Hand-over after my visit to a distributor of teaching kits. They sell to schools, clubs and hobbyists under their own label, and want a walking humanoid kit. They expect 3,000 kits a year. Pupils build it, program poses, take it apart and build it again, so it must survive many rounds with ordinary hand tools.

What they need:
- 17 powered axes. It must walk, stand on one foot for a step, squat, wave with bent arms and turn its head. A demonstration lasts about ten minutes.
- An outstretched hand carries 50 g.
- School lockers limit the standing height to 460 mm.
- Built mass about 1,900 g, without the supply.
- It runs from a 6 V supply on the table. One switch on the robot must stop every axis.
- At least a dozen free servo outputs for add-ons.
- Indoor use on tables and floors. It will fall over and be picked up by children.

They already stock one servo as a spare part and want it on every axis if it can do the work: case 40.4 x 20 mm, 54 mm over the ears, ear holes on 48 x 10 mm, shaft 10.5 mm off the case's middle with a 25-tooth spline. It weighs 55 g, turns 180 degrees, and gives 1.27 N m and takes 2 A stalled at 6 V. Its lead ends in the usual three-pin plug of 2.54 mm pitch.

Works cost, servos included, should stay under 220 euros. The servos take most of that, so the rest has to be cheap.

Our side: we cut, bend, press, mill, turn, weld and print in house, and have regular suppliers for moulding, casting, extrusion, plating, anodising, circuit boards, bearings and fasteners.

## Design

**Seventeen axes under 460 mm**

Two splits fit the task. Six axes in each leg, two in each arm and one for the head give the hips a yaw axis for turning. Five, three and one give the arms an elbow. Waving with bent arms needs the elbow. A yaw servo would also add its own height, 44 mm from horn face to case bottom, to a robot that comes to 417 mm: 461 mm before its bracket. So each leg gets hip roll, hip pitch, knee, ankle pitch and ankle roll, and the robot turns by shuffling.

I estimate about 2 kg, so 20 N on one foot. The hardest case is hip roll in that stance. With the hip axes 91 mm apart, trunk, head and arms (1.01 kg) act at 45.5 mm and the free leg (0.53 kg) at 91 mm: 9.81 x (1.01 x 0.0455 + 0.53 x 0.091) = 0.92 N m. That is nearly three quarters of the 1.27 N m stall torque. I plan on a third of stall, 0.42 N m, for long holding. A stronger hip servo would cure this, but it costs more and adds a second spare part. I keep one servo and limit the routine: each leg alone for a sixth of the time gives 0.92/√6 = 0.38 N m rms.

Closer hips would help too. Turning the hip servos' shafts inward gives 49 mm between axes, but each leg is 57 mm wide over its brackets. The shafts stay outward.

In a squat on both feet, half the weight above the knees, 7.2 N, acts at up to 59 x sin 50° = 45 mm: 0.33 N m. An arm held level needs at most 0.20 N m for itself and 0.08 N m for 50 g at 168 mm.

**A joint that carries the body**

The simplest joint hangs the next link on the servo's shaft. In a leg, 20 N acting 26.5 mm from the horn face would put 0.53 N m sideways into the servo's small bearings, at every step. So the limb joints get a fork: one arm screwed to a bought 20 mm aluminium disc horn, the other on a 3 x 8 x 4 mm flanged ball bearing in line with the shaft. Fourteen joints are built this way. The head and the two shoulder pitch joints do hang on the shaft, which saves three bearings and much width.

The servo sits in a cradle. Only 4.5 mm remain between its underside and the cradle's flange, so nobody can hold a nut there. A self-clinching M3 standoff, pressed in by us, is nut and spacer in one. Standoff, bearing flange and horn leave 0.4 mm of play in the fork's 53 mm, so it slides on. The bearing slides in an 8.05 mm seat, and the horn alone places the fork.

Every bracket except the foot plate shares the horn's pattern, four M3 on a 14 mm circle, so one family of plain parts builds the links.

**Room for hips, knees and ankles to swing**

A cradle is 58 mm long with the shaft 10.5 mm off its middle, so one end reaches 18.5 mm past the axis and the other 39.5 mm. The short end sweeps a radius of 23.8 mm, which a 31 mm fork clears. At the hip the long end points into the fork and sweeps 42.3 mm. That needs the 53 mm fork.

The shin could be two straight forks back to back. If the ankle then leans 50° toward its cradle's long end, the fork's web comes down to 9 mm above the axis, where cradle and servo still stand almost 10 mm high. They touch. I make the knee fork oblique, its axis 20.5 mm to one side. The shin's webs then tilt by atan(20.5/61) = 18.6°, and that lean shrinks to 31° between the brackets. The same oblique fork serves as the shoulder.

The feet are 125 x 65 mm. The ankle can resist 1.27 N m / 20 N = 63 mm of offset, about half the foot's length, so a longer foot would gain little.

**Brackets for 3,000 kits**

Moulded glass-filled nylon is the rival to sheet metal. With a modulus near 8 GPa against 70, it needs about twice the wall, 4 mm, for equal stiffness. It saves no mass, and screw threads in it wear with each rebuild. I take 5052-H32 aluminium, 2 mm thick, anodised black. 3 mm throughout would add about 310 g.

The cost aim settles the process. A kit has 16 cradles and 15 forks, so 48,000 and 45,000 a year. Dies pay at those numbers, and bearing seats can be shaved in the same die. L-brackets, flat links and feet are stamped as well. One of the 15 forks is the chest column, a short fork without web holes, which comes from the same die with those punches taken out. The feet are 3 mm thick, because a countersunk M3 head would leave a knife edge in 2 mm. Only the waist, at one per kit, is laser cut. Its flanges are 46 mm deep and 25.5 mm apart inside, too deep for a brake's punch, so they are formed over a mandrel.

**Thirty-four amperes through a small switch**

All 17 servos starting together take 17 x 2 = 34 A for a moment; on one foot I estimate 10 A. The supply is rated for 40 A. The board's terminal bears 24 A and feeds a slow 20 A fuse. A 3 A slide switch can't break such a current, so it works the gates of two MOSFETs that cut all servos.

The board has 32 outputs and hangs behind the chest on two brass spacers. These stand on holes in the shoulder cradles, 55 mm apart, which sets the board's own holes. Nothing backs its lower edge, so I make it 2.4 mm thick against the push of a plug.

Leads run outside the joints in spiral wrap. Each leg's loom is tied at shin and hip. The arm looms hang free in loops of 250 mm or more, against about 210 mm at the shoulder's farthest turn. They can catch on things. That stays open: a guide that keeps the loops close to the body through the shoulder's whole swing has to be worked out.

**Building and mending**

The brackets of each link are bolted first, because servos hide those screws. Chest column and head are joined aside, then screwed to the waist from below through a 20 mm window. Servos go into their cradles with four M4 screws, and the case's ends keep the nuts from turning. Then each fork slides on and takes its pivot, centre and horn screws. A dead servo comes out in reverse order. Cross-head drivers, a 2 mm hexagon driver, small spanners, a flat driver for the supply terminal and side cutters for the cable ties do it all.

**Against the brief**

- 17 axes: met. Elbows and head turn 90° each way, for waving and looking round.
- Height: met, 417 mm upright.
- Mass: missed. Servos 935 g, sheet parts about 730 g, and horns, screws, bearings, board and looms about 400 g make 2,070 g, 9% over 1,900 g. Brackets of 1.5 mm would save about 155 g at under half the stiffness. Will the buyer take 2,070 g instead, plus the arm looms' guides and the finger guards asked for below, which aren't weighed yet?
- Walking, one foot, squat: static torque is sufficient. The gait itself and the servos' heat over ten minutes are to be tested; only the one-sixth rule makes the heat plausible.
- 50 g in the hand: met on torque, 0.28 of 0.42 N m. The hand is a plate without a grip, so the load must be screwed or tied on. With the arm out sideways the shoulder pitch shaft also takes about 0.3 N m of tilting load without a second bearing; to be tested.
- 6 V supply: met for 10 A on one foot. The 34 A start is above the terminal's lasting 24 A and is to be tested. If most servos stall for long, the fuse blows. Ten stalled servos don't blow it, though each makes 12 W of heat and can burn a hand. Protection against that is missed: each output needs a stall cut-off. How to sense each output's current has to be worked out. The limit must lie between the 1.45 A or so of a hip holding 0.92 N m and the 2 A of a stall, and a test must find the delay that spares a start, which takes 2 A too.
- One switch: met. The servos have no brakes, so the robot sags when stopped.
- Free outputs: met, 15.
- Hand tools: met. Each rebuild needs fresh threadlocker on the M3 threads and new cable ties. Wear over many rebuilds is to be tested.
- Falls and handling: missed for fingers and the loose arm looms, the rest to be tested. With the short fork's web holes, lifting by the head would put 20 N x 30 mm / 7.1 mm³ = 85 MPa into the chest column, and a jerk of twice that would come near yield. The robot must be lifted by the waist, but children will grab the head anyway, so the column's web has no holes, which would hold nothing there: 20 N x 30 mm / (25 x 2² / 6) mm³ = 36 MPa. The head servo's shaft must pass the same jerk in a test. There are no mechanical stops; only the controller's limits keep brackets apart. A 10 mm finger under the hip fork's web, 51 mm from the axis, meets the cradle's long end at a lever of √(42.3² - 41²) = 10.4 mm and takes 1.27 N m / 10.4 mm = 122 N. The gaps need soft guards, whose shape and fixing have to be worked out within each joint's swing.
- Cost: not costed. One servo type, shared stampings and bought horns serve it, but all parts, the dies and our own work have to be priced and added up against the 220 euros before release.

To the buyer: the model that follows doesn't have the guards, the cut-offs and the arm looms' guides yet. All three must be in before release. So must your answer on the mass.

design.py (build123d, millimetres) builds the pieces and their assembly, and ends with product, the parts list, where each made piece names the folder of its shop programs. Its other words: bodies: what moves as one, the first standing still; joins: how the copies of a body hold; joints: a tree, each at 0 in the pose drawn; holds_by: the pair that keeps a setting, or hand, or load; flexible: thin and springy; cables: drawn only; order: each copy with the way it comes from, and how far; show: about six seconds of the product at work; yearly: how many are made in a year; spec: the ratings, loads, sizes and flows of such a product; drives: what moves each axis; tools: tool points with their payload; balances: it walks, flies, swims or balances. Part 1 of 2:

FILE: design.py
"""17-axis biped of aluminium servo brackets. It faces -x; its left side is -y."""
import math
from collections import defaultdict
from itertools import groupby, pairwise, repeat

from build123d import *


# Sheet and the hole pattern that all brackets share
T = 2
BEND_R = 2  # inside
BEND_OUT = BEND_R + T
CORNER_R = 2.5
STRAP = 25  # width of U-brackets, L-brackets and flat links
CENTRE_HOLE = 8
BEARING_SEAT = 8.05  # shaved in the die: the 8 mm bearing slides in it after anodising, and the horn alone places the fork along its axis
BOLT_CIRCLE = 14  # that of the 25-tooth disc horn
M3_HOLE = 3.2
M4_HOLE = 4.2
SMALL_HOLE = 2.2  # for the tapping screws of plastic horns
SPARE_HOLE = 3

# U-brackets: height is from the web's outer face to the pivot
SPAN = 57
SHORT_HEIGHT = 31
LONG_HEIGHT = 53
OBLIQUE_HEIGHT = 30
OBLIQUE_OFFSET = 20.5
OBLIQUE_ANGLE = 45
OBLIQUE_BLEND = 16
ARM_HOLE_PITCH = 17.5
WEB_HOLE = 20

# L-bracket, from the outer corner to each pattern, and flat link
L_LONG = 23
L_SHORT = 17.5
LINK_PITCH = 38

# Cradle: x along the servo, y along its output from the flange's outer face, z up from the base's underside
CRADLE_LENGTH = 58
CRADLE_DEPTH = 37
FLANGE_WIDTH = 41
FLANGE_HEIGHT = 25.5
LIP_WIDTH = 37.5
WING_START = 9.5
TAB_FACE = 33.5
TAB_WIDTH = 8.5
TAB_HEIGHT = 25
RELIEF_END = 28.5
PIVOT = 10.5  # output axis from the cradle's middle
AXIS_HEIGHT = 15
MIDDLE_PATTERN = 15
OUTER_PATTERN = 25.5
WING_HOLES = (15, 25)
WING_HOLE = 4

# Waist channel
WAIST_LENGTH = 90
WAIST_HEIGHT = 29.5
WAIST_DEPTH = 46
WAIST_PITCH = 35
WAIST_SETBACK = 33.5  # from the front face to the patterns in the flanges
WAIST_CHAMFER = 8
DRIVER_WINDOW = 20  # in the middle of the lower flange: the chest column's four screws pass it on a straight driver

# Foot
FOOT_LENGTH = 125
FOOT_WIDTH = 65
FOOT_T = 3
FOOT_CORNER = 10
FOOT_WINDOW = 16
FOOT_ROWS = (-45.5, -19, 45.5)
FOOT_COLUMNS = 25
FOOT_FORWARD = 4  # of the middle of the ankle's U-bracket
COUNTERSINK = 6.8  # takes the ISO 10642 M3 head

# Standard-size servo: z along the output from the ears' underside, the lead at +x
SERVO_LENGTH = 40.4
SERVO_WIDTH = 20
SERVO_BOTTOM = -27
SERVO_SHOULDER = 8.5
SERVO_TOP = 11.5
SERVO_SEAMS = (-16.5, -0.6)
COLLAR_D = 13
COLLAR_TOP = 12.3
EAR_LENGTH = 54
EAR_WIDTH = 18.5
EAR_T = 2.5
EAR_PITCH = (48, 10)
EAR_HOLE = 4.4
GROMMET = (3, 6.5, 3.5)
LEAD_LEVEL = -19
SPLINE_D = 5.9  # the standard 25-tooth servo spline, tapped M3
SPLINE_ROOT = 5.4
SPLINE_TEETH = 25
SPLINE_TOP = 16.1
SHAFT_THREAD = 7

# Flanged bearing F693ZZ. Its shields lie sunk, so that the screw's head bears on the inner ring alone
BEARING_BORE = 3
BEARING_D = 8
BEARING_WIDTH = 4
BEARING_FLANGE = (9.5, 0.9)
INNER_RING_D = 4.4
SHIELD = (7, 0.2)  # diameter and depth

# Idler pivot: a self-clinching M3 standoff, pressed flush into the cradle's flange from inside, is both the nut and the inner ring's seat.
STANDOFF = (4.2, 3)  # barrel, which is also its hole, and length
STANDOFF_CHAMFER = 0.2
FORK_PLAY = 0.4  # between the bearing's flange and the idle arm: the clearance with which a fork slides over its servo

# The standard 25-tooth disc horn that is sold with such servos: z from its outer face toward the servo
HORN_D = 20
HORN_T = 3  # one diameter of thread for the M3 screws
HUB_D = 9
HORN_HEIGHT = 4.7
SPLINE_PLAY = 0.04
HORN_CHAMFER = 0.4  # leads the fork's arm onto the disc
IDLE_GAP = STANDOFF[1] - T + BEARING_FLANGE[1] + FORK_PLAY
FORK_MIDDLE = SPAN / 2 - T - IDLE_GAP  # from the cradle's flange to the middle of the U-bracket round it
HORN_FACE = FORK_MIDDLE + SPAN / 2 - T - TAB_FACE  # above the servo's ears
HORN_WEB = HORN_FACE - SPLINE_TOP

# Screws: head diameter, head height; nuts: across flats, height. Every M3 thread takes medium threadlocker
PAN_HEADS = {3: (5.6, 2.4), 4: (7, 2.6)}
NUTS = {3: (5.5, 2.4), 4: (7, 3.2)}
SUNK_HEAD = (6.72, 1.86)
BUTTON_HEAD = (5.7, 1.65)

# Controller: x to the robot's right, y up, the parts on +z toward the back
BOARD_SIZE = (64, 54)
BOARD_T = 2.4  # stiff enough to hang on its two upper screws while a plug is pushed in
BOARD_CORNER = 4
BOARD_HOLES = (55, 44)
SPACER = (5.5, 6)  # across flats and length, tapped M3 right through
PIN_PITCH = 2.54
PIN = 0.64
HEADER_BODY = 2.5
PIN_ABOVE, PIN_BELOW = 6, 3.2
PLUG_LENGTH = 14
CONTACT_GRIP = 0.04  # of a header's body and a plug's spring contacts on the pins
# Servo headers: middle, turn, channels. Along a header run its channels; across it signal, plus and minus, from the board's middle outward
HEADERS = {
    "left leg": ((-27.6, -7), 90, 5),
    "left arm": ((-27.6, 7.5), 90, 5),
    "top left": ((-14.5, 20), 0, 6),
    "top right": ((14.5, 21), 0, 6),
    "right arm": ((27.6, 7.5), -90, 5),
    "right leg": ((27.6, -7), -90, 5),
}
TERMINAL_AT = (16, -22)
TERMINAL = dict(pitch=5, length=10, front=4, back=3.6, height=10, waist=6.4, pin=1, drill=1.3, cage=3.8)
SWITCH_AT = (1, -22.5)
SWITCH = dict(size=(16, 7.5, 8), pitch=4.7, pin=1.2, drill=1.6, lever=(4, 4, 4), travel=4)
BUTTON_AT = (-14, -15.2)
# The run button is the tall kind, so that a fingertip works it over the USB socket and the serial pins beside it
BUTTON = dict(size=(6, 6, 3.5), cover=0.4, pitch=(6.5, 4.5), span=7, leg=(0.3, 0.7), pin=3.5, drill=1, stem=3.5, top=9.5, travel=0.25)

# Leads, spiral wrap and ties
WIRE_D = 1.3
LOOM_D = 9
WRAP_PITCH, WRAP_EDGE = 13, 1.2  # the wrap lies closed, without gaps between its turns
WRAP_FINISH = "#15171c plastic"
LOOM_SEAT = (5, 7)  # the loom's middle in a tie: off the bracket's arm, and forward
TIE_WIDTH, TIE_T = 2.5, 1
TIE_HEAD = (3.5, 4.5, 4.5)
TIE_ON_HIP, TIE_ON_SHIN = 38, 19  # above the pitch axes

# Joint angles from the upright stance with hanging arms: left, right, and the controller's range.
# Each servo turns 180 degrees; the limits keep a joint's own brackets apart, and a leg swings fully inward only if the other gives way
ANGLES = {
    "shoulder pitch": (-23, 45.5, (-90, 90)),
    "shoulder roll": (19, 5.5, (0, 150)),
    "elbow": (-11.5, -2, (-90, 90)),
    "hip roll": (4, -2, (-10, 60)),
    "hip pitch": (1, 7.5, (-75, 75)),
    "knee": (-10, 4.5, (-20, 100)),
    "ankle pitch": (-11, -3, (-50, 50)),
    "ankle roll": (-4, 2, (-30, 30)),
}
HEAD_RANGE = (-90, 90)
LIMBS = {"arm": ("shoulder pitch", "shoulder roll", "elbow"), "leg": ("hip roll", "hip pitch", "knee", "ankle pitch", "ankle roll")}
# A third of the stall torque can be held for long. Standing on one foot asks three quarters of it from that hip's roll servo,
# so a routine keeps each leg alone for a sixth of its time at most (0.38 N m rms), and rests on both feet between steps
STALL_TORQUE, STALL_AMPS, VOLTS = 1.27, 2, 6
SUPPLY_AMPS = 40
SERVO_SPEED = 350
HAND_LOAD = 0.05

LOW = (Align.CENTER, Align.CENTER, Align.MIN)
HIGH = (Align.CENTER, Align.CENTER, Align.MAX)
UPWARD = (Align.CENTER, Align.MIN)


def bolt_circle(turn=0):
    return [(BOLT_CIRCLE / 2 * math.cos(a), BOLT_CIRCLE / 2 * math.sin(a)) for a in (math.radians(turn + 90 * k) for k in range(4))]


def pattern(x, y, turn=0, centre=CENTRE_HOLE, small=False):
    """The brackets' common holes about (x, y), each as (x, y, diameter)."""
    holes = [(x, y, centre)] + [(x + u, y + v, M3_HOLE) for u, v in bolt_circle(turn)]
    return holes + [(x + u, y + v, SMALL_HOLE) for u, v in bolt_circle(turn + 45) if small]


def circles(holes):
    with BuildSketch() as sketch:
        for x, y, d in holes:
            with Locations((x, y)):
                Circle(d / 2)
    return sketch.sketch


def corners_at(sketch, points):
    return [sketch.vertices().sort_by_distance((x, y, 0))[0] for x, y in points]


def channel_section(width, depth):
    """A strip bent twice: the web's outer face lies on y = 0, and the legs rise past depth."""
    with BuildSketch() as section:
        RectangleRounded(width, 3 * depth, BEND_OUT, align=UPWARD)
        with Locations((0, T)):
            RectangleRounded(width - 2 * T, 4 * depth, BEND_R, align=UPWARD, mode=Mode.SUBTRACT)
    return section.sketch


def straight_arm(height):
    with BuildSketch() as arm:
        Rectangle(STRAP, height, align=UPWARD)
        with Locations((0, height)):
            Circle(STRAP / 2)
    return arm.sketch


def oblique_arm():
    slant = Vector(math.sin(math.radians(OBLIQUE_ANGLE)), math.cos(math.radians(OBLIQUE_ANGLE)))
    pivot, across = Vector(OBLIQUE_OFFSET, OBLIQUE_HEIGHT), Vector(slant.Y, -slant.X) * STRAP / 2
    throat, heel = [edge - slant * (edge.X - x) / slant.X for edge, x in ((pivot + across, STRAP / 2), (pivot - across, -STRAP / 2))]
    with BuildSketch() as arm:
        with BuildLine():
            Polyline(pivot - across, heel, (-STRAP / 2, 0), (STRAP / 2, 0), throat, pivot + across)
            ThreePointArc(pivot + across, pivot + slant * STRAP / 2, pivot - across)
        make_face()
        fillet(corners_at(arm, [(heel.X, heel.Y)]), OBLIQUE_BLEND)
        fillet(corners_at(arm, [(throat.X, throat.Y)]), T / 2)
    return arm.sketch


def straight_arm_holes(height, spares):
    return pattern(0, height, centre=BEARING_SEAT, small=True) + [(0, height - k * ARM_HOLE_PITCH, SPARE_HOLE) for k in range(1, spares + 1)]


SHORT_ARM_HOLES = straight_arm_holes(SHORT_HEIGHT, 1)
LONG_ARM_HOLES = straight_arm_holes(LONG_HEIGHT, 2)
OBLIQUE_ARM_HOLES = pattern(OBLIQUE_OFFSET, OBLIQUE_HEIGHT, OBLIQUE_ANGLE, BEARING_SEAT) + [
    (OBLIQUE_OFFSET - ARM_HOLE_PITCH * math.sin(math.radians(OBLIQUE_ANGLE)), OBLIQUE_HEIGHT - ARM_HOLE_PITCH * math.cos(math.radians(OBLIQUE_ANGLE)), SPARE_HOLE)]
WEB_SPARES = [(x, 0, SPARE_HOLE) for x in (-WEB_HOLE, WEB_HOLE)]
STRAIGHT_WEB_HOLES = pattern(0, 0, small=True) + WEB_SPARES
OBLIQUE_WEB_HOLES = pattern(0, 0) + WEB_SPARES


def u_bracket(arm, arm_holes, web_holes):
    """The web lies on z = 0 and the arms rise at both ends of x."""
    with BuildPart() as bracket:
        with BuildSketch(Plane.XZ):
            add(channel_section(SPAN, LONG_HEIGHT))
        extrude(amount=SPAN, both=True)
        with BuildSketch(Plane.YZ):
            add(arm)
            add(circles(arm_holes), mode=Mode.SUBTRACT)
        extrude(amount=SPAN, both=True, mode=Mode.INTERSECT)
        if web_holes:
            with BuildSketch():
                add(circles(web_holes))
            extrude(amount=T, mode=Mode.SUBTRACT)
    return bracket.part


def make_short_u():
    return u_bracket(straight_arm(SHORT_HEIGHT), SHORT_ARM_HOLES, STRAIGHT_WEB_HOLES)


def make_chest_column():
    """A short U with a plain web, which bears the pull when the robot is grabbed by its head."""
    return u_bracket(straight_arm(SHORT_HEIGHT), SHORT_ARM_HOLES, [])


def make_long_u():
    return u_bracket(straight_arm(LONG_HEIGHT), LONG_ARM_HOLES, STRAIGHT_WEB_HOLES)


def make_oblique_u():
    return u_bracket(oblique_arm(), OBLIQUE_ARM_HOLES, OBLIQUE_WEB_HOLES)


def make_l_bracket():
    """The short leg lies on z = 0 along +x, the long leg stands on x = 0."""
    with BuildPart() as bracket:
        with BuildSketch(Plane.XZ):
            with Locations((SPAN, 0)):
                add(channel_section(2 * SPAN, L_LONG))
        extrude(amount=STRAP, both=True)
        with BuildSketch(Plane.YZ):
            add(straight_arm(L_LONG))
            add(circles(pattern(0, L_LONG)), mode=Mode.SUBTRACT)
        extrude(amount=SPAN, mode=Mode.INTERSECT)
        with BuildSketch():
            add(straight_arm(L_SHORT), rotation=-90)
            add(circles(pattern(L_SHORT, 0)), mode=Mode.SUBTRACT)
        extrude(amount=SPAN, mode=Mode.INTERSECT)
    return bracket.part


LINK_HOLES = pattern(-LINK_PITCH / 2, 0) + pattern(LINK_PITCH / 2, 0)


def make_flat_link():
    with BuildPart() as link:
        with BuildSketch():
            SlotCenterToCenter(LINK_PITCH, STRAP)
            add(circles(LINK_HOLES), mode=Mode.SUBTRACT)
        extrude(amount=T)
    return link.part


WING_PATTERN = [(side * EAR_PITCH[0] / 2, y) for side in (-1, 1) for y in WING_HOLES]
CRADLE_BASE_HOLES = pattern(0, MIDDLE_PATTERN) + pattern(-PIVOT, OUTER_PATTERN) + pattern(PIVOT, OUTER_PATTERN) + [(x, y, WING_HOLE) for x, y in WING_PATTERN]
CRADLE_FLANGE_HOLES = pattern(-PIVOT, AXIS_HEIGHT, centre=STANDOFF[0]) + pattern(PIVOT, AXIS_HEIGHT, centre=STANDOFF[0])
CRADLE_TAB_HOLES = [(side * EAR_PITCH[0] / 2, AXIS_HEIGHT + up * EAR_PITCH[1] / 2, M4_HOLE) for side in (-1, 1) for up in (-1, 1)]


def make_cradle():
    half, tab_inside = CRADLE_LENGTH / 2, CRADLE_LENGTH / 2 - TAB_WIDTH
    with BuildPart() as cradle:
        with BuildSketch(Plane.YZ):  # flange, base and tabs in one section
            with Locations((TAB_FACE / 2, 0)):
                add(channel_section(TAB_FACE, FLANGE_HEIGHT))
        extrude(amount=half, both=True)
        with BuildSketch() as plan:
            Rectangle(FLANGE_WIDTH, TAB_FACE, align=UPWARD)
            with Locations((0, WING_START)):
                Rectangle(CRADLE_LENGTH, TAB_FACE - WING_START, align=UPWARD)
            fillet(corners_at(plan, [(s * half, WING_START) for s in (-1, 1)]), CORNER_R)
            fillet(corners_at(plan, [(s * FLANGE_WIDTH / 2, WING_START) for s in (-1, 1)]), T / 2)
            with Locations((0, RELIEF_END)):
                Rectangle(2 * tab_inside, CRADLE_DEPTH, align=UPWARD, mode=Mode.SUBTRACT)
        extrude(amount=FLANGE_HEIGHT, mode=Mode.INTERSECT)
        with BuildSketch(Plane.XZ.offset(-BEND_OUT)) as flange:
            Rectangle(FLANGE_WIDTH, FLANGE_HEIGHT, align=UPWARD)
            fillet(flange.vertices().group_by(Axis.Y)[-1], CORNER_R)
            add(circles(CRADLE_FLANGE_HOLES), mode=Mode.SUBTRACT)
        upright = extrude(amount=BEND_OUT, mode=Mode.PRIVATE)
        with BuildSketch(Plane.XZ.offset(-TAB_FACE)) as tabs:
            with Locations((half - TAB_WIDTH / 2, 0), (TAB_WIDTH / 2 - half, 0)):
                Rectangle(TAB_WIDTH, TAB_HEIGHT, align=UPWARD)
            fillet(tabs.vertices().group_by(Axis.Y)[-1], CORNER_R)
            Rectangle(CRADLE_LENGTH, T, align=UPWARD)
            add(circles(CRADLE_TAB_HOLES), mode=Mode.SUBTRACT)
        add(upright + extrude(amount=TAB_FACE - BEND_OUT, mode=Mode.PRIVATE), mode=Mode.INTERSECT)
        with BuildSketch() as lip:  # runs on flat between the tabs' reliefs
            with Locations((0, RELIEF_END)):
                Rectangle(LIP_WIDTH, CRADLE_DEPTH - RELIEF_END, align=UPWARD)
            fillet(lip.vertices().group_by(Axis.Y)[-1], CORNER_R)
        extrude(amount=T)
        with BuildSketch():
            add(circles(CRADLE_BASE_HOLES))
        extrude(amount=T, mode=Mode.SUBTRACT)
    return cradle.part


WAIST_STATIONS = (-WAIST_PITCH, 0, WAIST_PITCH)
WAIST_FRONT_HOLES = [hole for x in WAIST_STATIONS for hole in pattern(x, 0)]
WAIST_UPPER_HOLES = [hole for x in WAIST_STATIONS for hole in pattern(x, WAIST_SETBACK)]
WAIST_LOWER_HOLES = pattern(-WAIST_PITCH, WAIST_SETBACK) + [(0, WAIST_SETBACK, DRIVER_WINDOW)] + pattern(WAIST_PITCH, WAIST_SETBACK)


def waist_flange():
    with BuildSketch() as flange:
        Rectangle(WAIST_LENGTH, WAIST_DEPTH, align=UPWARD)
        chamfer(flange.vertices().group_by(Axis.Y)[-1], WAIST_CHAMFER)
        fillet([v for v in flange.vertices() if v.Y > T], 2 * CORNER_R)
    return flange.sketch


def make_waist():
    """The front face lies on z = 0, the length along x, the upper flange at +y."""
    with BuildPart() as waist:
        with BuildSketch(Plane.YZ):
            add(channel_section(WAIST_HEIGHT, WAIST_DEPTH))
        extrude(amount=WAIST_LENGTH, both=True)
        with BuildSketch(Plane.XZ):
            add(waist_flange())
        extrude(amount=WAIST_HEIGHT, both=True, mode=Mode.INTERSECT)
        for holes, downward in ((WAIST_UPPER_HOLES, -1), (WAIST_LOWER_HOLES, 1)):
            with BuildSketch(Plane.XZ):
                add(circles(holes))
            extrude(amount=downward * WAIST_HEIGHT, mode=Mode.SUBTRACT)
        with BuildSketch():
            add(circles(WAIST_FRONT_HOLES))
        extrude(amount=T, mode=Mode.SUBTRACT)
    return waist.part


FOOT_WINDOWS = [(x, side * FOOT_COLUMNS / 2, FOOT_WINDOW) for x in FOOT_ROWS for side in (-1, 1)]
FOOT_SCREWS = [(FOOT_FORWARD + FORK_MIDDLE - y, x) for x, y in WING_PATTERN]  # under the cradle's wings


def make_foot():
    with BuildPart() as foot:
        with BuildSketch():
            RectangleRounded(FOOT_LENGTH, FOOT_WIDTH, FOOT_CORNER)
            add(circles(FOOT_WINDOWS), mode=Mode.SUBTRACT)
        extrude(amount=FOOT_T)
        with Locations(*[Location((x, y, 0), (180, 0, 0)) for x, y in FOOT_SCREWS]):
            CounterSinkHole(M3_HOLE / 2, COUNTERSINK / 2, counter_sink_angle=90)
    return foot.part


def spline_outline(play=0):
    steps = 2 * SPLINE_TEETH
    return [(r * math.cos(k * math.tau / steps), r * math.sin(k * math.tau / steps)) for k in range(steps) for r in [((SPLINE_D, SPLINE_ROOT)[k % 2] + play) / 2]]


def make_horn():
    with BuildPart() as horn:
        Cylinder(HORN_D / 2, HORN_T, align=LOW)
        chamfer(horn.edges().filter_by(GeomType.CIRCLE), HORN_CHAMFER)
        Cylinder(HUB_D / 2, HORN_HEIGHT, align=LOW)
        chamfer(horn.edges().group_by(Axis.Z)[-1], HORN_CHAMFER)
        with BuildSketch(Plane.XY.offset(HORN_WEB)):
            Polygon(*spline_outline(SPLINE_PLAY), align=None)
        extrude(amount=HORN_HEIGHT, mode=Mode.SUBTRACT)
        with Locations((0, 0, HORN_HEIGHT)):
            Cone(SPLINE_ROOT / 2, SPLINE_ROOT / 2 + HORN_CHAMFER, HORN_CHAMFER, align=HIGH, mode=Mode.SUBTRACT)
            Hole(M3_HOLE / 2)
        with Locations(*bolt_circle()):
            Hole(3 / 2)  # M3
    return horn.part


def make_servo_case():
    middle, end = -PIVOT, SERVO_LENGTH / 2 - PIVOT
    with BuildPart() as case:
        with BuildSketch(Plane.XY.offset(SERVO_BOTTOM)):
            with Locations((middle, 0)):
                RectangleRounded(SERVO_LENGTH, SERVO_WIDTH, 1.2)
        extrude(amount=SERVO_SHOULDER - SERVO_BOTTOM)
        chamfer(case.edges().group_by(Axis.Z)[0], 0.8)
        for z, inset, step in ((SERVO_SHOULDER, 0, 1.5), (SERVO_TOP, 1.8, 1.5)):  # the gear cap's bevelled crown
            with BuildSketch(Plane.XY.offset(z)):
                with Locations((middle + step / 2, 0)):
                    Rectangle(SERVO_LENGTH - step - 2 * inset - 0.8, SERVO_WIDTH - 2 * inset - 0.8)
        loft()
        with Locations((0, 0, SERVO_SHOULDER)):
            Cylinder(COLLAR_D / 2, COLLAR_TOP - SERVO_SHOULDER, align=LOW)
        with Locations((middle - 9.5, 0, SERVO_TOP)):  # recess for the label
            Box(12, 14, 0.3, align=HIGH, mode=Mode.SUBTRACT)
        for z in SERVO_SEAMS:
            with BuildSketch(Plane.XY.offset(z)):
                with Locations((middle, 0)):
                    Rectangle(SERVO_LENGTH + 1, SERVO_WIDTH + 1)
                    RectangleRounded(SERVO_LENGTH - 0.5, SERVO_WIDTH - 0.5, 1, mode=Mode.SUBTRACT)
            extrude(amount=0.25, mode=Mode.SUBTRACT)
        with BuildSketch():  # ears, their holes open to the ends
            with Locations((middle, 0)):
                RectangleRounded(EAR_LENGTH, EAR_WIDTH, 1.5)
                with GridLocations(*EAR_PITCH, 2, 2):
                    Circle(EAR_HOLE / 2, mode=Mode.SUBTRACT)
                with GridLocations(EAR_LENGTH, EAR_PITCH[1], 2, 2):
                    Rectangle(EAR_HOLE, 2.4, mode=Mode.SUBTRACT)
        extrude(amount=EAR_T)
        with BuildSketch(Plane.XZ):  # a rib on each ear
            with Locations((middle, EAR_T)):
                Trapezoid(EAR_LENGTH - 1, 2, 18, align=UPWARD)
        extrude(amount=0.7, both=True)
        with Locations((end, 0, LEAD_LEVEL)):
            Box(*GROMMET, align=(Align.MIN, Align.CENTER, Align.CENTER))
        with Locations((middle, 0, SERVO_BOTTOM)):  # four case screws, sunk in the lid's corners
            Cylinder(1.5, 0.6, align=LOW, mode=Mode.SUBTRACT)
            with GridLocations(SERVO_LENGTH - 4.4, SERVO_WIDTH - 4.4, 2, 2):
                Box(4.6, 4.6, 1.6, align=LOW, mode=Mode.SUBTRACT)
            with GridLocations(SERVO_LENGTH - 4.8, SERVO_WIDTH - 4.8, 2, 2):
                with Locations((0, 0, 0.3)):
                    Cone(1.3, 1.8, 1.3, align=LOW)
                    Box(2, 0.5, 0.8, align=LOW, mode=Mode.SUBTRACT)
                    Box(0.5, 2, 0.8, align=LOW, mode=Mode.SUBTRACT)
        with Locations((0, 0, COLLAR_TOP)):
            Cylinder(SPLINE_D / 2 + 0.05, COLLAR_TOP - SERVO_SHOULDER, align=HIGH, mode=Mode.SUBTRACT)
    return case.part


def make_servo_output():
    with BuildPart() as output:
        with Locations((0, 0, SERVO_SHOULDER)):
            Cylinder(SPLINE_D / 2, COLLAR_TOP - SERVO_SHOULDER, align=LOW)
        with BuildSketch(Plane.XY.offset(COLLAR_TOP)):
            Polygon(*spline_outline(), align=None)
        extrude(amount=SPLINE_TOP - COLLAR_TOP)
        with Locations((0, 0, SPLINE_TOP)):
            Cylinder(3 / 2, SHAFT_THREAD, align=HIGH, mode=Mode.SUBTRACT)  # M3
    return output.part


def make_bearing_inner():
    with BuildPart() as ring:
        Cylinder(INNER_RING_D / 2, BEARING_WIDTH, align=LOW)
        Hole(BEARING_BORE / 2)
    return ring.part


def make_bearing_outer():
    with BuildPart() as ring:
        Cylinder(BEARING_D / 2, BEARING_WIDTH, align=LOW)
        chamfer(ring.edges().group_by(Axis.Z)[-1], 0.3)
        Cylinder(BEARING_FLANGE[0] / 2, BEARING_FLANGE[1], align=LOW)
        with Locations((0, 0, 0), (0, 0, BEARING_WIDTH - SHIELD[1])):
            Cylinder(SHIELD[0] / 2, SHIELD[1], align=LOW, mode=Mode.SUBTRACT)
        Hole(INNER_RING_D / 2 + 0.03)
    return ring.part


def make_standoff():
    """Its flush head, which sinks into the sheet, is left off"""
    with BuildPart() as standoff:
        Cylinder(STANDOFF[0] / 2, STANDOFF[1], align=LOW)
        chamfer(standoff.edges().group_by(Axis.Z)[-1], STANDOFF_CHAMFER)
        Hole(3 / 2)  # M3
    return standoff.part


def make_spacer():
    flats, length = SPACER
    with BuildPart() as spacer:
        Cylinder(0.59 * flats, length, align=LOW)
        chamfer(spacer.edges().filter_by(GeomType.CIRCLE), 0.08 * flats)  # turned ends, which cut the hexagon's corners
        with BuildSketch():
            RegularPolygon(flats / 2, 6, major_radius=False, rotation=30)
            Circle(3 / 2, mode=Mode.SUBTRACT)  # M3
        extrude(amount=length, mode=Mode.INTERSECT)
    return spacer.part


def make_pan_screw(d, length):
    """Cross recess: M3 to ISO 7045, M4 with the smaller head of JIS B 1111."""
    head, height = PAN_HEADS[d]
    with BuildPart() as screw:
        Cylinder(head / 2, height, align=LOW)
        fillet(screw.edges().group_by(Axis.Z)[-1], 0.55 * height)
        Cylinder(d / 2, length, align=HIGH)
        with BuildSketch(Plane.XY.offset(height)):
            Rectangle(d, d / 4)
            Rectangle(d / 4, d)
        extrude(amount=-0.6 * height, mode=Mode.SUBTRACT)
    return screw.part


def make_sunk_screw():
    """ISO 10642 M3 x 8."""
    with BuildPart() as screw:
        Cone(3 / 2, SUNK_HEAD[0] / 2, SUNK_HEAD[1], align=HIGH)
        Cylinder(3 / 2, 8, align=HIGH)
        with BuildSketch():
            RegularPolygon(1, 6, major_radius=False)
        extrude(amount=-1.1, mode=Mode.SUBTRACT)
    return screw.part


def make_button_screw():
    """ISO 7380 M3 x 5."""
    head, height = BUTTON_HEAD
    with BuildPart() as screw:
        Cylinder(head / 2, height, align=LOW)
        fillet(screw.edges().group_by(Axis.Z)[-1], 0.85 * height)
        Cylinder(3 / 2, 5, align=HIGH)
        with BuildSketch(Plane.XY.offset(height)):
            RegularPolygon(1, 6, major_radius=False)
        extrude(amount=-1.1, mode=Mode.SUBTRACT)
    return screw.part


def make_nut(d):
    flats, height = NUTS[d]
    with BuildPart() as nut:
        with BuildSketch():
            RegularPolygon(flats / 2, 6, major_radius=False)
            Circle(d / 2, mode=Mode.SUBTRACT)
        extrude(amount=height)
    return nut.part


def header_pins(channels):
    """For each channel the places of signal, plus and minus."""
    return [[((k - (channels - 1) / 2) * PIN_PITCH, row * PIN_PITCH) for row in (-1, 0, 1)] for k in range(channels)]


def on_board(header):
    (x, y), turn, _ = HEADERS[header]
    return Pos(x, y, BOARD_T) * Rot(Z=turn)


TERMINAL_PINS = [(TERMINAL_AT[0] + k * TERMINAL["pitch"] / 2, TERMINAL_AT[1]) for k in (-1, 1)]
SWITCH_PINS = [(SWITCH_AT[0] + k * SWITCH["pitch"], SWITCH_AT[1]) for k in (-1, 0, 1)]
BUTTON_PINS = [(BUTTON_AT[0] + i * BUTTON["pitch"][0] / 2, BUTTON_AT[1] + k * BUTTON["pitch"][1] / 2) for k in (1, -1) for i in (-1, 1)]


def make_controller():
    with BuildPart() as board:
        with BuildSketch():
            RectangleRounded(*BOARD_SIZE, BOARD_CORNER)
            with GridLocations(*BOARD_HOLES, 2, 2):
                Circle(M3_HOLE / 2, mode=Mode.SUBTRACT)
            for header, (_, _, channels) in HEADERS.items():
                pins = [(on_board(header) * Pos(pin)).position for channel in header_pins(channels) for pin in channel]
                add(circles([(p.X, p.Y, 1) for p in pins]), mode=Mode.SUBTRACT)
            for pins, part in ((TERMINAL_PINS, TERMINAL), (SWITCH_PINS, SWITCH), (BUTTON_PINS, BUTTON)):
                add(circles([(x, y, part["drill"]) for x, y in pins]), mode=Mode.SUBTRACT)
        extrude(amount=BOARD_T)
    return board.part


def make_header_body(channels):
    with BuildPart() as body:
        Box(channels * PIN_PITCH, 3 * PIN_PITCH, HEADER_BODY, align=LOW)
        with GridLocations(PIN_PITCH, PIN_PITCH, channels, 3):
            Box(PIN - CONTACT_GRIP, PIN, HEADER_BODY, align=LOW, mode=Mode.SUBTRACT)
    return body.part


def make_header_pins(channels):
    """Three rows of square pins at the 2.54 mm pitch of servo plugs."""
    with BuildPart() as pins:
        with Locations((0, 0, -PIN_BELOW)):
            with GridLocations(PIN_PITCH, PIN_PITCH, channels, 3):
                Box(PIN, PIN, PIN_BELOW + HEADER_BODY + PIN_ABOVE, align=LOW)
    return pins.part


def make_terminal_housing():
    """The wires enter from -y."""
    front, back, height, waist = (TERMINAL[size] for size in ("front", "back", "height", "waist"))
    with BuildPart() as housing:
        with BuildSketch(Plane.YZ):
            Polygon((-front, 0), (back, 0), (back, waist), (back - 0.4, height), (1.4 - front, height), (-front, waist), align=None)
        extrude(amount=TERMINAL["length"] / 2, both=True)
        with GridLocations(TERMINAL["pitch"], 1, 2, 1):
            with Locations((0, -front, 1.2)):
                Box(TERMINAL["cage"], front + 2.4, waist - 1.2, align=(Align.CENTER, Align.MIN, Align.MIN), mode=Mode.SUBTRACT)
            with Locations((0, 0, waist)):
                Cylinder(TERMINAL["cage"] / 2, height, align=LOW, mode=Mode.SUBTRACT)
            Cylinder(TERMINAL["pin"] / 2, 4, mode=Mode.SUBTRACT)
            with Locations((0, back, height - 1.5)):  # test probe holes
                Box(1, 2, 1.2, mode=Mode.SUBTRACT)
    return housing.part


def make_terminal_clamps():
    """Both cages, with their solder pins and slotted screws."""
    waist = TERMINAL["waist"]
    with BuildPart() as clamps:
        with GridLocations(TERMINAL["pitch"], 1, 2, 1):
            with Locations((0, 0, waist)):
                Box(TERMINAL["cage"], 4.8, waist - 1.2, align=HIGH)
                Cylinder(1.8, 1.8, align=LOW)
            with Locations((0, 0, 2)):
                Box(TERMINAL["cage"] - 1.4, 6, 3.2, align=LOW, mode=Mode.SUBTRACT)
            with Locations((0, 0, waist + 1.8)):
                Box(4, 0.6, 1.6, mode=Mode.SUBTRACT)
            with Locations((0, 0, 1.2)):
                Cylinder(TERMINAL["pin"] / 2, 5, align=HIGH)
    return clamps.part


def make_switch_body():
    (_, _, height), (along, across, _) = SWITCH["size"], SWITCH["lever"]
    with BuildPart() as body:
        Box(*SWITCH["size"], align=LOW)
        with Locations((0, 0, height)):
            Box(along + SWITCH["travel"], across + 0.2, 2, align=HIGH, mode=Mode.SUBTRACT)
        with GridLocations(SWITCH["pitch"], 1, 3, 1):
            Box(SWITCH["pin"], 0.8, PIN_BELOW + 0.5, align=HIGH)
    return body.part


def make_switch_lever():
    along, across, proud = SWITCH["lever"]
    with BuildPart() as lever:
        Box(along, across, proud + 2, align=LOW)
        with Locations((0, 0, proud + 2)):
            with GridLocations(1.2, 1, 3, 1):
                Box(0.5, across, 0.4, align=HIGH, mode=Mode.SUBTRACT)
    return lever.part


def make_button_body():
    (width, _, height), (along, across), (sheet, leg_width) = BUTTON["size"], BUTTON["pitch"], BUTTON["leg"]
    root, inner, outer, kink = width / 2 - sheet, (along - sheet) / 2, (along + sheet) / 2, BUTTON["span"] / 2
    with BuildPart() as body:
        Box(width, width, height - BUTTON["cover"], align=LOW)
        with Locations((0, 0, height)):
            Box(width - 0.3, width - 0.3, BUTTON["cover"], align=HIGH)
            with GridLocations(0.76 * width, 0.76 * width, 2, 2):  # the pegs that rivet the cover on
                Cylinder(0.07 * width, 0.2, align=LOW)
            Cylinder(BUTTON["stem"] / 2 + 0.1, 2.6, mode=Mode.SUBTRACT)
        with BuildSketch(*(Plane.XZ.offset(k * across / 2) for k in (-1, 1))):  # legs, kinked to hold in the board until they are soldered
            Polygon((root, 1), (root, 1.3), (outer, 1.3), (outer, 0), (kink, -1), (outer, -2), (outer - 0.05, -BUTTON["pin"]),
                    (inner + 0.05, -BUTTON["pin"]), (inner, -2), (kink - sheet, -1), (inner, 0), (inner, 1), align=None)
            mirror(about=Plane.YZ)
        extrude(amount=leg_width / 2, both=True)
    return body.part


def make_button_stem():
    root = BUTTON["size"][2] - 0.8
    with BuildPart() as stem:
        with Locations((0, 0, root)):
            Cylinder(BUTTON["stem"] / 2, BUTTON["top"] - root, align=LOW)
        chamfer(stem.edges().group_by(Axis.Z)[-1], 0.15)
    return stem.part


def make_plug():
    """JR servo plug; two bevelled edges key it."""
    with BuildPart() as plug:
        with BuildSketch() as section:
            Rectangle(PIN_PITCH - 0.04, 3 * PIN_PITCH + 0.2)
            chamfer(section.vertices().group_by(Axis.X)[-1], 0.6)
        extrude(amount=PLUG_LENGTH)
        with Locations(*header_pins(1)[0]):
            Box(PIN - CONTACT_GRIP, PIN, PIN_ABOVE + 1, align=LOW, mode=Mode.SUBTRACT)
    return plug.part


def make_tie():
    """Drawn round a bracket's arm (x from -T to 0) and the loom on its outer face."""
    with BuildPart() as tie:
        with BuildSketch():
            with Locations((-T / 2, 0)):
                Rectangle(T, STRAP)
            with Locations(LOOM_SEAT):
                Circle(LOOM_D / 2 + 0.3)
            held = make_hull()
            offset(amount=TIE_T)
            add(held, mode=Mode.SUBTRACT)
        extrude(amount=TIE_WIDTH / 2, both=True)
        with Locations((LOOM_SEAT[0] + LOOM_D / 2 + TIE_T / 2, LOOM_SEAT[1])):
            Box(*TIE_HEAD, align=(Align.MIN, Align.CENTER, Align.CENTER))
    return tie.part


# The skeleton, in the upright stance with hanging arms. A fork's middle is the point of a joint's axis midway between its U-bracket's arms.
X, Y, Z = Vector(1, 0, 0), Vector(0, 1, 0), Vector(0, 0, 1)
SIDES = {"left": -Y, "right": Y}
INSET = FORK_MIDDLE - MIDDLE_PATTERN
SHIN_LENGTH = math.hypot(SHORT_HEIGHT + OBLIQUE_HEIGHT, OBLIQUE_OFFSET)
SHIN_UP = (Z * (SHORT_HEIGHT + OBLIQUE_HEIGHT) - X * OBLIQUE_OFFSET) / SHIN_LENGTH  # square to the shin's two webs
SHIN_BACK = Y.cross(SHIN_UP)
ANKLE_ROLL_Z = FOOT_T + AXIS_HEIGHT
ANKLE_PITCH_Z = ANKLE_ROLL_Z + SHORT_HEIGHT + AXIS_HEIGHT
KNEE_Z = ANKLE_PITCH_Z + SHIN_LENGTH
HIP_PITCH_Z = KNEE_Z + LINK_PITCH + 2 * PIVOT
HIP_ROLL_Z = HIP_PITCH_Z + LONG_HEIGHT + SHORT_HEIGHT
WAIST_TOP = HIP_ROLL_Z + AXIS_HEIGHT + WAIST_HEIGHT
SHOULDER_Z = WAIST_TOP + L_LONG + 2 * PIVOT
LEG_Y = WAIST_PITCH + PIVOT

AXES = {"head": dict(on="trunk", moves="head", at=Vector(INSET, 0, WAIST_TOP + SPAN + SPAN / 2 - T), axis=Z, angle=0, range=HEAD_RANGE)}
for k, (side, out) in enumerate(SIDES.items()):
    roll = X * out.Y  # positive swings the limb outward
    shoulder = X * INSET + out * (WAIST_PITCH - L_SHORT + T + FORK_MIDDLE) + Z * SHOULDER_Z
    armpit = shoulder + out * (SPAN / 2 - T + OBLIQUE_HEIGHT) + Z * OBLIQUE_OFFSET
    for joint, on, moves, at, axis in (
        ("shoulder pitch", "trunk", "shoulder", shoulder, Y),
        ("shoulder roll", "shoulder", "upper arm", armpit, roll),
        ("elbow", "upper arm", "forearm", armpit + out * (AXIS_HEIGHT + T - L_SHORT) + X * (FORK_MIDDLE - OUTER_PATTERN) - Z * (2 * PIVOT + L_LONG + LONG_HEIGHT), roll),
        ("hip roll", "trunk", "hip", out * LEG_Y + Z * HIP_ROLL_Z, roll),
        ("hip pitch", "hip", "thigh", out * LEG_Y + Z * HIP_PITCH_Z, Y),
        ("knee", "thigh", "shin", out * LEG_Y + Z * KNEE_Z, -Y),
        ("ankle pitch", "shin", "ankle", out * LEG_Y + Z * ANKLE_PITCH_Z, Y),
        ("ankle roll", "ankle", "foot", X * PIVOT + out * (LEG_Y - INSET) + Z * ANKLE_ROLL_Z, roll),
    ):
        AXES[f"{side} {joint}"] = dict(on=on if on == "trunk" else f"{side} {on}", moves=f"{side} {moves}", at=at, axis=axis, angle=ANGLES[joint][k], range=ANGLES[joint][2])

STANCE = {"trunk": Location()}
for j in AXES.values():
    STANCE[j["moves"]] = STANCE[j["on"]] * Pos(j["at"]) * Location((0, 0, 0), j["axis"], j["angle"]) * Pos(-j["at"])
SOLE = min(STANCE[f"{side} foot"].position.Z for side in SIDES)
STANCE = {link: Pos(Z=-SOLE) * place for link, place in STANCE.items()}
STANCE["switch lever"] = STANCE["button stem"] = STANCE["trunk"]

PLACES, BODIES = defaultdict(list), {link: [] for link in STANCE}
JOINS, DRIVES, TOOLS, TIES = [], [], [], []
SERVOS, HORN_SEATS, CENTRE_SCREWS = {}, {}, {}


def frame(origin, x, z):
    return Location(Plane(origin, x, z))


def point(link, p):
    return list((STANCE[link] * Pos(p)).position)


def way(link, v):
    return list(Vector(point(link, v)) - STANCE[link].position)


def copy(piece, link, place):
    PLACES[piece].append(STANCE[link] * place)
    BODIES[link].append(f"{piece}-{len(PLACES[piece])}")
    return BODIES[link][-1]


def put(copies, link=None, comes_from=None, travel=15):
    return {"put": copies, "from": way(link, comes_from), "travel": travel} if link else {"put": copies}


def bolt(link, face, spots=bolt_circle(), grip=2 * T, screw="Screw M3x8", nut="Nut M3", nut_turn=0):
    """Screws whose heads bear on the face, and their nuts behind the grip."""
    up, square = Plane(face).z_dir, [face * Pos(x, y) for x, y in spots]
    screws = [copy(screw, link, place) for place in square]
    nuts = [copy(nut, link, place * Pos(Z=-grip) * Rot(180, 0, nut_turn)) for place in square]
    return [put(screws, link, up), put(nuts, link, -up, 5)]


def cradle_place(joint, output, lead, up):
    """The cradle of a joint whose servo's output, lead and open side point these ways."""
    return frame(AXES[joint]["at"] - output * FORK_MIDDLE - lead * PIVOT - up * AXIS_HEIGHT, output.cross(up), up)


def fork_place(joint, rise, height, offset=Vector()):
    """The U-bracket whose arms rise from its web to that joint's axis."""
    across = offset.normalized() if offset.length else rise.cross(AXES[joint]["axis"])
    return frame(AXES[joint]["at"] - rise * height - offset, across.cross(rise), rise)


def servo(joint, case_link, output, lead, horn_x):
    """A servo with its horn, built aside as a group that has the joint's name."""
    j = AXES[joint]
    horn_link = j["moves"] if case_link == j["on"] else j["on"]
    ears = j["at"] + output * (TAB_FACE - FORK_MIDDLE)
    SERVOS[joint] = (case_link, frame(ears, lead, output))
    HORN_SEATS[joint] = (horn_link, frame(ears + output * HORN_FACE, horn_x, output))
    unit = [copy("Servo case", case_link, SERVOS[joint][1]), copy("Servo output", horn_link, frame(ears, horn_x, output))]
    horn = copy("Horn", horn_link, HORN_SEATS[joint][1] * Rot(X=180))
    centre_screw = copy("Screw M3x6", horn_link, HORN_SEATS[joint][1])
    DRIVES.append({"joint": joint, "by": unit if case_link == j["on"] else unit[::-1], "rated": round(STALL_TORQUE / 3, 2), "peak": STALL_TORQUE, "speed": SERVO_SPEED, "brake": False})
    return [put(unit), put([horn], horn_link, output)], put([centre_screw], horn_link, output)

def mount_servo(joint, link, output, lead, up, horn_x):
    """Steps that bolt a servo into its cradle; its centre screw waits for the bracket."""
    unit, CENTRE_SCREWS[joint] = servo(joint, link, output, lead, horn_x)
    ears = [(-PIVOT + s * EAR_PITCH[0] / 2, t * EAR_PITCH[1] / 2) for s in (-1, 1) for t in (-1, 1)]
    screws, nuts = bolt(link, SERVOS[joint][1] * Pos(Z=EAR_T), ears, EAR_T + T, "Screw M4x8", "Nut M4", 90)  # the case's ends keep the nuts from turning
    return [group(f"{joint} servo", unit), put([f"@{joint} servo"], link, up, 30), screws, {"put": nuts["put"], "path": [way(link, -output * 5), way(link, up * 25)]}]


def screw_horn(joint, screw="Screw M3x5"):
    """The spline sets the horn in steps of 14.4 degrees; the controller trims the rest."""
    link, seat = HORN_SEATS[joint]
    screws = [copy(screw, link, seat * Pos(x, y, T)) for x, y in bolt_circle()]
    return [CENTRE_SCREWS[joint], put(screws, link, Plane(seat).z_dir)]


def idler(joint, case_link, output):
    """Two steps: the bearing into the fork's idle arm, and its screw into the cradle's standoff once the fork is over the servo.
    The fork slides on with that arm down, so that the bearing lies on its flange and the horn on its spline; the screw then lifts the bearing by FORK_PLAY."""
    j = AXES[joint]
    fork_link = j["moves"] if case_link == j["on"] else j["on"]
    seat = Location(Plane(j["at"] - output * (FORK_MIDDLE + STANDOFF[1] - T), z_dir=-output))
    rings = [copy("Bearing inner ring", case_link, seat), copy("Bearing outer ring", fork_link, seat)]
    return put(rings, fork_link, output, 8), put([copy("Screw M3x8", case_link, seat * Pos(Z=BEARING_WIDTH))], case_link, -output)


def pivot_cradle(joint, link, output, lead, up):
    """A cradle with its standoff pressed in, built aside as a group, and that group's name."""
    cradle = copy("Cradle", link, cradle_place(joint, output, lead, up))
    standoff = copy("Pivot standoff", link, Location(Plane(AXES[joint]["at"] - output * (FORK_MIDDLE - T), z_dir=-output)))
    JOINS.append([standoff, cradle, "press"])
    return group(f"{joint} cradle", [put([cradle]), put([standoff], link, output, 8)]), [f"@{joint} cradle"]


def group(name, steps):
    return {"group": name, "steps": steps}


def tie(link, place, bracket):
    name = copy("Cable tie", link, place)
    JOINS.append([name, bracket, "tie"])
    return {"put": [name], "in_place": "tied"}


def build_leg(side, out):
    """The leg's steps as a group, and the two steps of its hip roll idler."""
    hip, thigh, shin, ankle, foot = (f"{side} {link}" for link in ("hip", "thigh", "shin", "ankle", "foot"))
    hip_roll, hip_pitch, knee, ankle_pitch, ankle_roll = (f"{side} {j}" for j in ("hip roll", "hip pitch", "knee", "ankle pitch", "ankle roll"))

    # Hip link: a long U across a short U
    cross = fork_place(hip_roll, Z, SHORT_HEIGHT)
    roll_fork, pitch_fork = copy("Short U", hip, cross), copy("Long U", hip, fork_place(hip_pitch, -Z, LONG_HEIGHT))
    hip_roll_idler, hip_pitch_idler = idler(hip_roll, "trunk", -X), idler(hip_pitch, thigh, out)
    hip_steps = [put([roll_fork]), put([pitch_fork], hip, -Z), *bolt(hip, cross * Pos(Z=T)), hip_roll_idler[0], hip_pitch_idler[0]]

    # Shin: an oblique U on a short U, web to web
    webs = fork_place(knee, SHIN_UP, OBLIQUE_HEIGHT, SHIN_BACK * OBLIQUE_OFFSET)
    knee_fork, ankle_fork = copy("Oblique U", shin, webs), copy("Short U", shin, fork_place(ankle_pitch, -SHIN_UP, SHORT_HEIGHT))
    knee_idler, ankle_pitch_idler = idler(knee, thigh, out), idler(ankle_pitch, ankle, out)
    shin_steps = [put([knee_fork]), put([ankle_fork], shin, -SHIN_UP), *bolt(shin, webs * Pos(Z=T)), knee_idler[0], ankle_pitch_idler[0]]

    # Thigh: two cradles end to end behind a flat link
    link_middle = AXES[hip_pitch]["at"] + out * (OUTER_PATTERN - FORK_MIDDLE) - X * AXIS_HEIGHT - Z * LINK_PITCH / 2
    thigh_steps = [put([copy("Flat link", thigh, frame(link_middle, Z, -X))])]
    for joint, end in ((hip_pitch, 1), (knee, -1)):
        clinched, cradle = pivot_cradle(joint, thigh, out, -Z, X)
        thigh_steps += [clinched, put(cradle, thigh, X), *bolt(thigh, frame(link_middle + Z * end * LINK_PITCH / 2 + X * T, Z, X))]
    knee_arm = SHIN_UP * math.cos(math.radians(OBLIQUE_ANGLE)) + SHIN_BACK * math.sin(math.radians(OBLIQUE_ANGLE))
    thigh_steps += [*mount_servo(hip_pitch, thigh, out, -Z, X, Z), *mount_servo(knee, thigh, out, -Z, X, knee_arm)]

    # Ankle: a cradle on the web of a short U
    clinched, cradle = pivot_cradle(ankle_pitch, ankle, out, -X, Z)
    foot_fork = copy("Short U", ankle, fork_place(ankle_roll, -Z, SHORT_HEIGHT))
    ankle_roll_idler = idler(ankle_roll, foot, -X)
    ankle_steps = [put([foot_fork]), clinched, put(cradle, ankle, Z), *bolt(ankle, cradle_place(ankle_pitch, out, -X, Z) * Pos(0, MIDDLE_PATTERN, T)),
                   ankle_roll_idler[0], *mount_servo(ankle_pitch, ankle, out, -X, Z, SHIN_UP)]

    # Foot: a cradle on the plate, screwed from below
    sole = Pos(AXES[ankle_roll]["at"] + out * PIVOT - X * FOOT_FORWARD - Z * ANKLE_ROLL_Z)
    clinched, cradle = pivot_cradle(ankle_roll, foot, -X, -out, Z)
    foot_steps = [put([copy("Foot", foot, sole)]), clinched, put(cradle, foot, Z),
                  *bolt(foot, sole * Rot(X=180), FOOT_SCREWS, FOOT_T + T, "Countersunk screw M3x8"), *mount_servo(ankle_roll, foot, -X, -out, Z, Z)]

    steps = list(hip_steps)
    for link, built, toward, joint, pivot in ((thigh, thigh_steps, (hip, -Z), hip_pitch, hip_pitch_idler), (shin, shin_steps, (shin, -SHIN_UP), knee, knee_idler),
                                              (ankle, ankle_steps, (shin, -SHIN_UP), ankle_pitch, ankle_pitch_idler), (foot, foot_steps, (foot, -Z), ankle_roll, ankle_roll_idler)):
        steps += [group(link, built), put([f"@{link}"], *toward, 70), pivot[1], *screw_horn(joint)]
    TIES.extend([tie(hip, frame(AXES[hip_pitch]["at"] + out * SPAN / 2 + Z * TIE_ON_HIP, out, Z * out.Y), pitch_fork),
                 tie(shin, frame(AXES[ankle_pitch]["at"] + out * SPAN / 2 + SHIN_UP * TIE_ON_SHIN, out, SHIN_UP * out.Y), ankle_fork)])
    return group(f"{side} leg", steps), hip_roll_idler


def build_arm(side, out):
    """Steps from the shoulder's horn outward."""
    shoulder, upper_arm, forearm = (f"{side} {link}" for link in ("shoulder", "upper arm", "forearm"))
    pitch, roll, elbow = (f"{side} {j}" for j in ("shoulder pitch", "shoulder roll", "elbow"))
    roll_fork = copy("Oblique U", shoulder, fork_place(roll, out, OBLIQUE_HEIGHT, Z * OBLIQUE_OFFSET))
    roll_idler = idler(roll, upper_arm, -X)

    # Upper arm: an L-bracket joins the cradle to a long U
    elbow_fork = copy("Long U", upper_arm, fork_place(elbow, -Z, LONG_HEIGHT))
    elbow_idler = idler(elbow, forearm, -X)
    corner = frame(AXES[elbow]["at"] + Z * LONG_HEIGHT + out * L_SHORT, -out, Z)
    roll_arm = out * math.cos(math.radians(OBLIQUE_ANGLE)) + Z * math.sin(math.radians(OBLIQUE_ANGLE))
    clinched, cradle = pivot_cradle(roll, upper_arm, -X, Z, -out)
    upper_steps = [put([elbow_fork]), put([copy("L-bracket", upper_arm, corner)], upper_arm, Z), *bolt(upper_arm, corner * Pos(L_SHORT, 0, T)), elbow_idler[0],
                   clinched, put(cradle, upper_arm, -out, 30), *bolt(upper_arm, corner * Pos(2 * T, 0, L_LONG) * Rot(Y=90)),
                   *mount_servo(roll, upper_arm, -X, Z, -out, roll_arm)]

    # Forearm: the hand is a flat link on the cradle
    wrist = AXES[elbow]["at"] + out * AXIS_HEIGHT + X * (FORK_MIDDLE - OUTER_PATTERN) - Z * 2 * PIVOT
    clinched, cradle = pivot_cradle(elbow, forearm, -X, Z, -out)
    hand = copy("Flat link", forearm, frame(wrist - Z * LINK_PITCH / 2, Z, out))
    TOOLS.append({"on": hand, "at": point(forearm, wrist + out * T / 2 - Z * LINK_PITCH), "payload_kg": HAND_LOAD})
    forearm_steps = [put([hand]), clinched, put(cradle, forearm, -out),
                     *bolt(forearm, frame(wrist - out * T, Z, -out)), *mount_servo(elbow, forearm, -X, Z, -out, Z)]

    return [group(shoulder, [put([roll_fork]), roll_idler[0]]), put([f"@{shoulder}"], shoulder, out), *screw_horn(pitch),
            group(upper_arm, upper_steps), put([f"@{upper_arm}"], shoulder, out, 60), roll_idler[1], *screw_horn(roll),
            group(forearm, forearm_steps), put([f"@{forearm}"], upper_arm, -Z, 60), elbow_idler[1], *screw_horn(elbow)]


BOARD = frame(Vector(INSET + AXIS_HEIGHT + SPACER[1], 0, SHOULDER_Z - PIVOT - BOARD_HOLES[1] / 2), Y, X)

# Trunk: the waist carries the chest column, two shoulder cradles on L-brackets and two hip cradles
ORDER = [put([copy("Waist", "trunk", frame(Vector(INSET - WAIST_SETBACK, 0, WAIST_TOP - WAIST_HEIGHT / 2), Y, X))])]

# The head is its servo's case, which turns on the shaft. The column under it bears 60 N at under 0.6 of yield; the shaft is still to be tested, so the robot is lifted by its waist.
# Column and head are joined aside. The horn's four screws have hexagon sockets, whose 2 mm driver passes straight through the holes of the column's lower arm
chest = copy("Chest column", "trunk", frame(Vector(INSET - SHORT_HEIGHT, 0, WAIST_TOP + SPAN / 2), Z, X))
head_unit, CENTRE_SCREWS["head"] = servo("head", "head", -Z, X, X)
ORDER += [group("chest", [put([chest]), group("head", head_unit), put(["@head"], "trunk", Z), *screw_horn("head", "Button screw M3x5")]), put(["@chest"], "trunk", Z)]
for spot in sorted(bolt_circle()):  # upward through the waist's window, and from the front backward, so that a spanner reaches each nut
    ORDER += bolt("trunk", Pos(INSET, 0, WAIST_TOP - T) * Rot(X=180), [spot])

# Each shoulder cradle takes its L-bracket and its spacer for the controller aside, where a driver reaches their screws
board_screws = {side: BOARD * Pos(out.Y * BOARD_HOLES[0] / 2, BOARD_HOLES[1] / 2) for side, out in SIDES.items()}
for side, out in SIDES.items():
    corner = frame(X * INSET + out * (WAIST_PITCH - L_SHORT) + Z * WAIST_TOP, out, Z)
    spacer_foot = board_screws[side] * Pos(Z=-SPACER[1])
    ORDER += [group(f"{side} shoulder mount", [
        put([copy("L-bracket", "trunk", corner)]), put([copy("Cradle", "trunk", cradle_place(f"{side} shoulder pitch", out, Z, -X))], "trunk", out, 30),
        *(step for spot in sorted(bolt_circle()) for step in bolt("trunk", corner * Pos(Z=L_LONG) * Rot(Y=-90), [spot])),  # the lowest first, while a spanner has room at it
        put([copy("Spacer", "trunk", spacer_foot)], "trunk", X), put([copy("Screw M3x5", "trunk", spacer_foot * Pos(Z=-T) * Rot(X=180))], "trunk", -X)]),
        put([f"@{side} shoulder mount"], "trunk", Z)]
    screws, nuts = bolt("trunk", corner * Pos(L_SHORT, 0, T))
    clinched, cradle = pivot_cradle(f"{side} hip roll", "trunk", -X, out, -Z)
    ORDER += [{"put": screws["put"], "path": [way("trunk", Z * 9), way("trunk", out + Z), way("trunk", Z * 50)]}, nuts,  # the inner one passes the tips of the cradle's screws
              clinched, put(cradle, "trunk", -Z), *bolt("trunk", cradle_place(f"{side} hip roll", -X, out, -Z) * Pos(0, MIDDLE_PATTERN, T))]

# Controller: two screws from behind hold it on the spacers
controller = copy("Controller", "trunk", BOARD)
headers = {name: [copy(f"Header {part} 3x{channels}", "trunk", BOARD * on_board(name)) for part in ("body", "pins")] for name, (_, _, channels) in HEADERS.items()}
terminal = [copy(piece, "trunk", BOARD * Pos(*TERMINAL_AT, BOARD_T)) for piece in ("Terminal housing", "Terminal clamps")]
switch = [copy("Switch body", "trunk", BOARD * Pos(*SWITCH_AT, BOARD_T)),
          copy("Switch lever", "switch lever", BOARD * Pos(*SWITCH_AT, BOARD_T) * Pos(SWITCH["travel"] / 2, 0, SWITCH["size"][2] - 2))]
button = [copy(piece, link, BOARD * Pos(*BUTTON_AT, BOARD_T)) for piece, link in (("Button body", "trunk"), ("Button stem", "button stem"))]
JOINS += [[part, controller, "solder"] for part in (*(pins for _, pins in headers.values()), terminal[1], switch[0], button[0])] + [[*header, "press"] for header in headers.values()]
ORDER += [group("controller", [put([controller]), *(put(parts, "trunk", X) for parts in (*headers.values(), terminal, switch, button))]), put(["@controller"], "trunk", X),
          put([copy("Screw M3x5", "trunk", place * Pos(Z=BOARD_T)) for place in board_screws.values()], "trunk", X)]

for side, out in SIDES.items():
    leg, pivot = build_leg(side, out)
    ORDER += [*mount_servo(f"{side} hip roll", "trunk", -X, out, -Z, Z), *mount_servo(f"{side} shoulder pitch", "trunk", out, Z, -X, Z),
              leg, put([f"@{side} leg"], f"{side} hip", -Z, 50), pivot[1], *screw_horn(f"{side} hip roll")]
for side, out in SIDES.items():
    ORDER += build_arm(side, out)

# One plug for each servo: its header and channel
CHANNELS = {"head": ("left arm", 4)}
for side in SIDES:
    for limb, joints in LIMBS.items():
        CHANNELS |= {f"{side} {joint}": (f"{side} {limb}", k + (limb == "arm")) for k, joint in enumerate(reversed(joints))}
PLUGS = {}
for joint, (header, channel) in CHANNELS.items():
    PLUGS[joint] = BOARD * on_board(header) * Pos(*header_pins(HEADERS[header][2])[channel][1], HEADER_BODY)
    plug = copy("Servo plug", "trunk", PLUGS[joint])
    JOINS.append([plug, headers[header][1], "press"])  # spring contacts, which pull off by hand
    ORDER.append(put([plug], "trunk", X))
ORDER += TIES

# Cable routes in the upright stance: (link, backward, outward, height). The wrapped looms run from the limb's end to the controller.
# An arm's loom is tied nowhere and hangs in a loop of 250 mm or more, of which the shoulder's farthest turn takes 210.
# The roll servo's lead has a loop of its own before it enters the wrap: it is about 180 mm long, of which 14 or more stay slack.
# That loop is drawn outward, where it clears the fork in every pose
SHIN_TIE = Z * ANKLE_PITCH_Z + SHIN_UP * TIE_ON_SHIN - SHIN_BACK * LOOM_SEAT[1]
TIED_Y = LEG_Y + SPAN / 2 + LOOM_SEAT[0]
AT_SHIN, AT_HIP = ("shin", SHIN_TIE.X, TIED_Y, SHIN_TIE.Z), ("hip", -LOOM_SEAT[1], TIED_Y, HIP_PITCH_Z + TIE_ON_HIP)
LOOMS = {
    "left leg": [("foot", 13, 40, 35), ("foot", 30, 68, 32), ("ankle", 0, 92, 26), ("shin", -20, 85, 52), AT_SHIN, ("shin", -14, 82, 104), ("thigh", -7, 86, 131),
                 ("thigh", -16, 88, 160), ("hip", -19, 88, 192), AT_HIP, ("hip", 4, 82, 248), ("hip", 16, 80, 268), ("trunk", 34, 58, 289), ("trunk", 54, 41, 301)],
    "right leg": [("foot", 13, 40, 35), ("foot", 30, 62, 33), ("ankle", 17, 86, 38), ("shin", 1, 85, 56), AT_SHIN, ("shin", -17, 82, 104), ("thigh", -10, 85, 131),
                  ("thigh", 4, 84, 160), ("hip", 0, 83, 190), AT_HIP, ("hip", 12, 81, 246), ("hip", 28, 80, 264), ("trunk", 42, 60, 284), ("trunk", 54, 41, 301)],
    "left arm": [("upper arm", -4, 109, 309), ("upper arm", -10, 152, 321), ("upper arm", 14, 173, 349), ("upper arm", 43, 153, 359), ("upper arm", 51, 127, 362),
                 ("shoulder", 48, 84, 367), ("trunk", 59, 41, 345)],
    "right arm": [("upper arm", 0, 106, 315), ("upper arm", 22, 118, 315), ("upper arm", 68, 142, 329), ("upper arm", 79, 147, 366), ("upper arm", 66, 126, 385),
                  ("shoulder", 49, 82, 361), ("trunk", 63, 46, 341)],
}
# Each lead: its way from the servo's grommet, and the point of the loom at which it lies inside the wrap.
# The knee's lead climbs the back of its servo and leaves the thigh above the knee's axis, where the shin's fork never comes
LEADS = {
    "ankle roll": ([("foot", 21, 14, 22), ("foot", 18, 15, 31), ("foot", 14, 27, 34)], 0),
    "ankle pitch": ([("ankle", -24, 39, 59), ("ankle", -26, 48, 49), ("ankle", -17, 55, 45), ("ankle", 9, 60, 44)], 2),
    "knee": ([("thigh", 5, 37, 108), ("thigh", 14, 41, 108), ("thigh", 18, 50, 122), ("thigh", 15, 66, 141), ("thigh", 5, 80, 149)], 7),
    "hip pitch": ([("thigh", 6, 34, 166), ("thigh", 18, 35, 163), ("thigh", 16, 54, 159), ("thigh", 9, 77, 157), ("thigh", -3, 85, 168)], 8),
    "hip roll": ([("trunk", 12, 66, 271), ("hip", 14, 79, 268), ("hip", 24, 79, 273)], 12),
    "elbow": ([("forearm", 16, 98, 301), ("upper arm", -1, 83, 315), ("upper arm", -11, 91, 314)], 0),
    "shoulder roll": ([("upper arm", 23, 106, 403), ("upper arm", 31, 120, 399), ("upper arm", 55, 113, 387), ("shoulder", 51, 105, 370)], 5),
    "shoulder pitch": ([("trunk", 18, 34, 385), ("trunk", 32, 22, 380), ("trunk", 39, 24, 363), ("trunk", 48, 46, 353)], 6),
    "head": ([("head", 33, 0, 405), ("head", 34, 0, 387), ("trunk", 38, -6, 365), ("trunk", 54, 20, 366), ("trunk", 55, 43, 361)], 6),
}
WIRES = {-1: "white plastic", 0: "#c8202a plastic", 1: "black plastic"}  # signal, plus, minus


def stations(side, route):
    links = [link if link in STANCE else f"{side} {link}" for link, *_ in route]
    return [(link, Vector(point(link, X * x + SIDES[side] * y + Z * z))) for link, (_, x, y, z) in zip(links, route)]


def headings(points):
    steps = [(b - a).normalized() for a, b in zip(points, points[1:])]
    return [(a + b).normalized() for a, b in zip([steps[0], *steps], [*steps, steps[-1]])]


def carried(across, directions):
    """A flat lead's width direction, carried along its way without twisting."""
    return [across := (across - d * across.dot(d)).normalized() for d in directions]


def cable(d, finish, links, points, directions):
    return {"d": d, "finish": finish, "through": [[link, list(p), list(v)] for link, p, v in zip(links, points, directions)]}


def lead(joint, side, loom, layer):
    """Three wires side by side, from the servo's grommet through the wrap to its plug."""
    route, entry = LEADS[joint.removeprefix(f"{side} ")]
    case_link, case = SERVOS[joint]
    grommet = Plane(STANCE[case_link] * case * Pos(SERVO_LENGTH / 2 - PIVOT + GROMMET[0], 0, LEAD_LEVEL))
    plug = Plane(STANCE["trunk"] * PLUGS[joint] * Pos(Z=PLUG_LENGTH))
    along = headings([p for _, p in loom])
    wrapped = [(link, p + d.cross(flat) * layer * WIRE_D) for (link, p), d, flat in zip(loom, along, carried(X, along))][entry:]
    links, points = zip((case_link, grommet.origin), *stations(side, route), *wrapped, ("trunk", plug.origin))
    directions = [grommet.x_dir, *headings(points)[1:len(route) + 1], *along[entry:], -plug.z_dir]
    across = [*carried(grommet.y_dir, directions[:len(route) + 1]), *carried(X, along)[entry:], plug.y_dir * PIN_PITCH / WIRE_D]
    return [cable(WIRE_D, finish, links, [p + a * k * WIRE_D for p, a in zip(points, across)], directions) for k, finish in WIRES.items()]
